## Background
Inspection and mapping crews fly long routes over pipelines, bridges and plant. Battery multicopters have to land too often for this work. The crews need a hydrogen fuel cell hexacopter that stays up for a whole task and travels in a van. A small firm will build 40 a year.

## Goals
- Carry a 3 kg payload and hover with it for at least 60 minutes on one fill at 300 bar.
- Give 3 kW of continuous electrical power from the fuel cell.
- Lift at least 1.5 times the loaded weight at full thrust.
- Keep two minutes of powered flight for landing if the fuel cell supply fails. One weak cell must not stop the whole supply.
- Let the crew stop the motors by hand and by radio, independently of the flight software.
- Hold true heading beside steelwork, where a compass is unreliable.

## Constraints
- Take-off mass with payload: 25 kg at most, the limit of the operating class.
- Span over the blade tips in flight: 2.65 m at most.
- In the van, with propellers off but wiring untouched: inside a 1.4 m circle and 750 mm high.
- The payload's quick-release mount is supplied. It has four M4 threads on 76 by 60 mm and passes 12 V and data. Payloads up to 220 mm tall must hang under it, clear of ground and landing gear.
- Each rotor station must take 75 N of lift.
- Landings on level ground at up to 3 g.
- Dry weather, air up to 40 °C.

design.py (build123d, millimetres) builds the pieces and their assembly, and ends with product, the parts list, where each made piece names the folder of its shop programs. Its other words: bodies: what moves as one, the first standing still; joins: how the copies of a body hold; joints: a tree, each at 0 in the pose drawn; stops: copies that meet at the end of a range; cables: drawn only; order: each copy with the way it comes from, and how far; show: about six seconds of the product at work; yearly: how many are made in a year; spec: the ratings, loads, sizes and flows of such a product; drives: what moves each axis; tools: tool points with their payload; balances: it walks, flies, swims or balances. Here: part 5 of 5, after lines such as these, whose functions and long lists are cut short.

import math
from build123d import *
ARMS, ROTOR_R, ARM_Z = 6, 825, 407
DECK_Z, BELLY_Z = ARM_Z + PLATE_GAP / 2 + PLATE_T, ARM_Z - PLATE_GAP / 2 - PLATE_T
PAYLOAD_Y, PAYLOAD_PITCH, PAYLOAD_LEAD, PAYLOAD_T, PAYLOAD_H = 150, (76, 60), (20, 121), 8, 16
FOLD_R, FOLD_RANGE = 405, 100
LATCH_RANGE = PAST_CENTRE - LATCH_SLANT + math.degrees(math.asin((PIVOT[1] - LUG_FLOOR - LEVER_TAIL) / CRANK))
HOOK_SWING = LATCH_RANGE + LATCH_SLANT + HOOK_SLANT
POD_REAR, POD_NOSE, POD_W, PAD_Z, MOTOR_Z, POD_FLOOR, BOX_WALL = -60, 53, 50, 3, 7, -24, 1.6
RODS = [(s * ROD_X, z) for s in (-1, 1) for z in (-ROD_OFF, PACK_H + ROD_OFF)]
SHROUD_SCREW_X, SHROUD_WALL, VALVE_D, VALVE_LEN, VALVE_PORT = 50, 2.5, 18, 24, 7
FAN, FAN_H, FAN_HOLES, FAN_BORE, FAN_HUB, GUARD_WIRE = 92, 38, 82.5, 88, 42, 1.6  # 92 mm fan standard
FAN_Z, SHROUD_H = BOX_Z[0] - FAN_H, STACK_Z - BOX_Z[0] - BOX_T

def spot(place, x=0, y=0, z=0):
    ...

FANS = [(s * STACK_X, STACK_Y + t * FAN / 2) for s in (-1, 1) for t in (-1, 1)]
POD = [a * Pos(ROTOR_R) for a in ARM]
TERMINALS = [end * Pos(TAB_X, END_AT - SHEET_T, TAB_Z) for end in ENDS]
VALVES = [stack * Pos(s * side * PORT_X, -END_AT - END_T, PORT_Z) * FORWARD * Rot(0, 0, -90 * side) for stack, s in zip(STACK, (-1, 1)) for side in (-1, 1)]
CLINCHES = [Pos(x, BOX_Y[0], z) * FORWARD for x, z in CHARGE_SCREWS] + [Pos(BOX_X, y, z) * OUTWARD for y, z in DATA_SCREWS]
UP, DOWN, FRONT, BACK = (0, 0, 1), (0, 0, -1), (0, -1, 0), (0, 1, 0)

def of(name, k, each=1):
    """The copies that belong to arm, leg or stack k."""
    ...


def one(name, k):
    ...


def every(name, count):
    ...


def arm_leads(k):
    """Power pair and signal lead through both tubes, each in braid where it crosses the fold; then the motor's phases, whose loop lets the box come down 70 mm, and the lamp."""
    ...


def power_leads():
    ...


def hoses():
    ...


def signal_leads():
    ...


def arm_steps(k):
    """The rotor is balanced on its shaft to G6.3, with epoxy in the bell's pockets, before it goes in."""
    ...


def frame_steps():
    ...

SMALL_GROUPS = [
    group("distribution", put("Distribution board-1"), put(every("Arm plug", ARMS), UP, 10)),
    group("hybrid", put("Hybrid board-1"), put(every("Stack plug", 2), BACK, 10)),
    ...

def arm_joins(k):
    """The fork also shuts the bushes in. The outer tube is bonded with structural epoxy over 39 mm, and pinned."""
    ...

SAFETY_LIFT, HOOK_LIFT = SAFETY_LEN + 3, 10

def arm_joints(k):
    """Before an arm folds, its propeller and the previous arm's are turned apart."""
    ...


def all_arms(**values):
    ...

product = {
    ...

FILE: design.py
    "joins": [
        *[join for k in range(ARMS) for join in arm_joins(k)],
        *[[one(a, k), one(b, j), "clamp"] for k in range(4) for a, b, j in (("Leg socket", "Leg", k), ("Skid tee", "Leg", k), ("Brace tee", "Leg", k), ("Skid tee", "Skid", k // 2), ("Brace tee", "Brace", k % 2))],
        *[[one("Skid sleeve", k), one("Skid", k // 2), "press"] for k in range(4)],
        *[[c, one("Saddle", j), "press"] for j in range(2) for c in of("Saddle insert", j, 4)],
        *[join for j in range(2) for join in ([one("Saddle pad", j), one("Saddle", j), "glue"], [one("Strap", j), one("Saddle", j), "tie"], [one("Strap", j), "Cylinder-1", "tie"],
                                              [one("Stop insert", j), one("Battery tray", j), "press"], [one("Battery mat", j), one("Battery tray", j), "glue"],
                                              [one("Leg tie", j), "Leg-1", "tie"], [one("Leg tie", j), "Leg aerial-1", "tie"],
                                              [one("Stack plug", j), "Hybrid board-1", "solder"])],
        *[[one("Battery tie", j), one(name, j // 2), "tie"] for j in range(4) for name in ("Battery", "Battery tray")],
        *[[one("Terminal boot", j), one("Terminal lug", j), "press"] for j in range(len(TERMINALS))],
        *[[one("Rod sleeve", j), one("Tie rod", j), "press"] for j in range(2 * len(RODS))],
        *[[c, "Distribution board-1", "solder"] for c in every("Arm plug", ARMS)], *[[c, "Housing-1", "press"] for c in every("Clinch nut", len(CLINCHES))],
        ["Thermal pad-1", "Housing-1", "glue"], ["Stop tee-1", "Leg-2", "clamp"], ["Stop tee-1", "Stop button-1", "clamp"],
        *[[c, "Bottom plate-1", "glue"] for c in (*every("Radio", 2), "Satellite receiver-1", "Stop receiver-1")], ["Flight controller-1", "Pilot tray-1", "glue"],
        *[[c, "Top plate-1", "glue"] for c in (*every("Pack plug", 2), "Battery fuse-1")],
        ["Mast clamp-1", "Inner tube-4", "clamp"], ["Arm mast-1", "Mast clamp-1", "glue"], ["Arm cup-1", "Arm mast-1", "glue"], ["Aerial jack-2", "Arm cup-1", "glue"],
        ["Deck mast-1", "Mast foot-1", "glue"], ["Deck cup-1", "Deck mast-1", "glue"], ["Aerial jack-1", "Deck cup-1", "glue"]],
    "joints": [*[joint for k in range(ARMS) for joint in arm_joints(k)],
               *[{"name": f"fan {j + 1}", "type": "hinge", "on": "frame", "moves": f"fan {j + 1}", "at": (x, y, FAN_Z + FAN_H / 2), "axis": UP} for j, (x, y) in enumerate(FANS)]],
    "stops": [{"joint": f"{joint} {k + 1}", "at": at, "between": [one(a, k), one(b, k)]} for k in range(ARMS)
              for joint, at, a, b in (("fold", 0, "Outer sleeve", "Inner sleeve"), ("fold", FOLD_RANGE, "Outer sleeve", "Inner sleeve"), ("latch", 0, "Latch lever", "Inner sleeve"), ("latch", LATCH_RANGE, "Latch lever", "Inner sleeve"))],
    # Direct drive: 0.08 N m an ampere, 19 A for good and 31 A at peak, where the propeller turns 3,100 rpm and lifts 70 N; the controller's limit is 3,400 rpm
    "drives": [*[{"joint": f"rotor {k + 1}", "by": [one("Stator", k), one("Magnet ring", k)], "rated": 1.5, "peak": 2.5, "speed": 20400, "brake": False} for k in range(ARMS)],
               *[{"joint": f"fan {j + 1}", "by": [one("Fan frame", j), one("Fan rotor", j)], "rated": 0.025, "peak": 0.04, "speed": 45000, "brake": False} for j in range(4)]],
    "tools": [{"on": "Payload mount-1", "at": (0, PAYLOAD_Y, BELLY_Z - PAYLOAD_H), "payload_kg": 3}],
    "balances": True,
    # Rails and what hangs on them:
    # - Stacks, 41 to 57 V and 36.6 A each: booted lugs, 10 AWG pairs and an XT60 each to the hybrid board. There each has an ideal diode, a shunt and a load switch that trips at 63 A.
    # - Battery, two 5S packs in series, 35 to 42 V and up to 90 A: 10 AWG through an XT90 each, the 125 A fuse between them and the front QS8 to the hybrid board's third ideal diode.
    #   It starts the stacks and takes the peaks. The board's 1.2 A charger keeps it at 41 V in flight, so that it holds the bus near the stacks' rated point; its voltage and thermistors are read.
    #   On the ground it is charged through the orange socket on the module's front, behind the same fuse. The red plug beside it takes the module's data to the flight controller.
    # - Bus, 35 to 57 V, 67 A in loaded hover and 156 A at peak: 8 AWG from the hybrid board through the side QS8 to the distribution board, whose shunt the flight controller reads.
    # - Motor rail: the bus behind the distribution board's transistor switch. The stop button on a rear leg, or the remote stop receiver, opens it with no processor between.
    #   It closes softly and trips at 250 A. This switch and the stacks' have floating gate drivers, and their monitors run on 5 V.
    # - Each rotor: a 40 A fuse, a 12 AWG pair from its XT60 (26 A at peak) and a signal lead from the flight controller to its speed controller; three phases through an MR60, 5 V to the lamp. It coasts: no encoder or brake.
    # - Fans, 28 W each: on the bus through a fuse each, with a PWM core; they run at full speed if it fails.
    # - 12 V 1 A for each stack, made on the hybrid board: its inlet valve, its purge valve and its own controller. That reads the stack's voltage, current and thermistor, the battery and the start button,
    #   takes a weak or hot stack off load before it shuts its valve, and reports to the flight controller. The first also reads the cylinder's pressure sensor.
    # - Made on the distribution board, 1 A each: 5 V for the flight controller and the stop receiver; 5 V for three radios and the satellite receiver, each with a coaxial lead to its aerials; 12 V for the payload mount.
    "cables": [*[cable for k in range(ARMS) for cable in arm_leads(k)], *power_leads(), *hoses(), *signal_leads()],
    "order": [*SMALL_GROUPS, *[step for k in range(ARMS) for step in arm_steps(k)], *frame_steps()],
    "show": [{"move": all_arms(safety=SAFETY_LIFT), "seconds": 0.3}, {"move": all_arms(latch=LATCH_RANGE, hook=-HOOK_SWING), "seconds": 0.4}, {"move": all_arms(hook=HOOK_LIFT - HOOK_SWING), "seconds": 0.2},
             {"move": all_arms(fold=FOLD_RANGE), "seconds": 0.9}, {"move": all_arms(fold=0), "seconds": 0.9},
             {"move": all_arms(hook=-HOOK_SWING), "seconds": 0.2}, {"move": all_arms(latch=0, hook=0), "seconds": 0.4}, {"move": all_arms(safety=0), "seconds": 0.3},
             {"move": {**all_arms(rotor=1800), **{f"fan {j + 1}": 2880 for j in range(4)}}, "seconds": 3, "steady": True}],
    "spec": {"grams": 20000, "volts": 42, "watts": 3000, "loads": [{"on": "Motor mount-1", "newtons": 75, "way": UP, "at": spot(POD[0], 0, 0, MOTOR_Z)}],
             "flows": [{"of": "hydrogen", "bar": 0.5, "in": spot(VALVES[2 * s], 12, 0, VALVE_PORT), "out": spot(VALVES[2 * s + 1], 12, 0, VALVE_PORT), "bore": 1.5} for s in range(2)]},
}
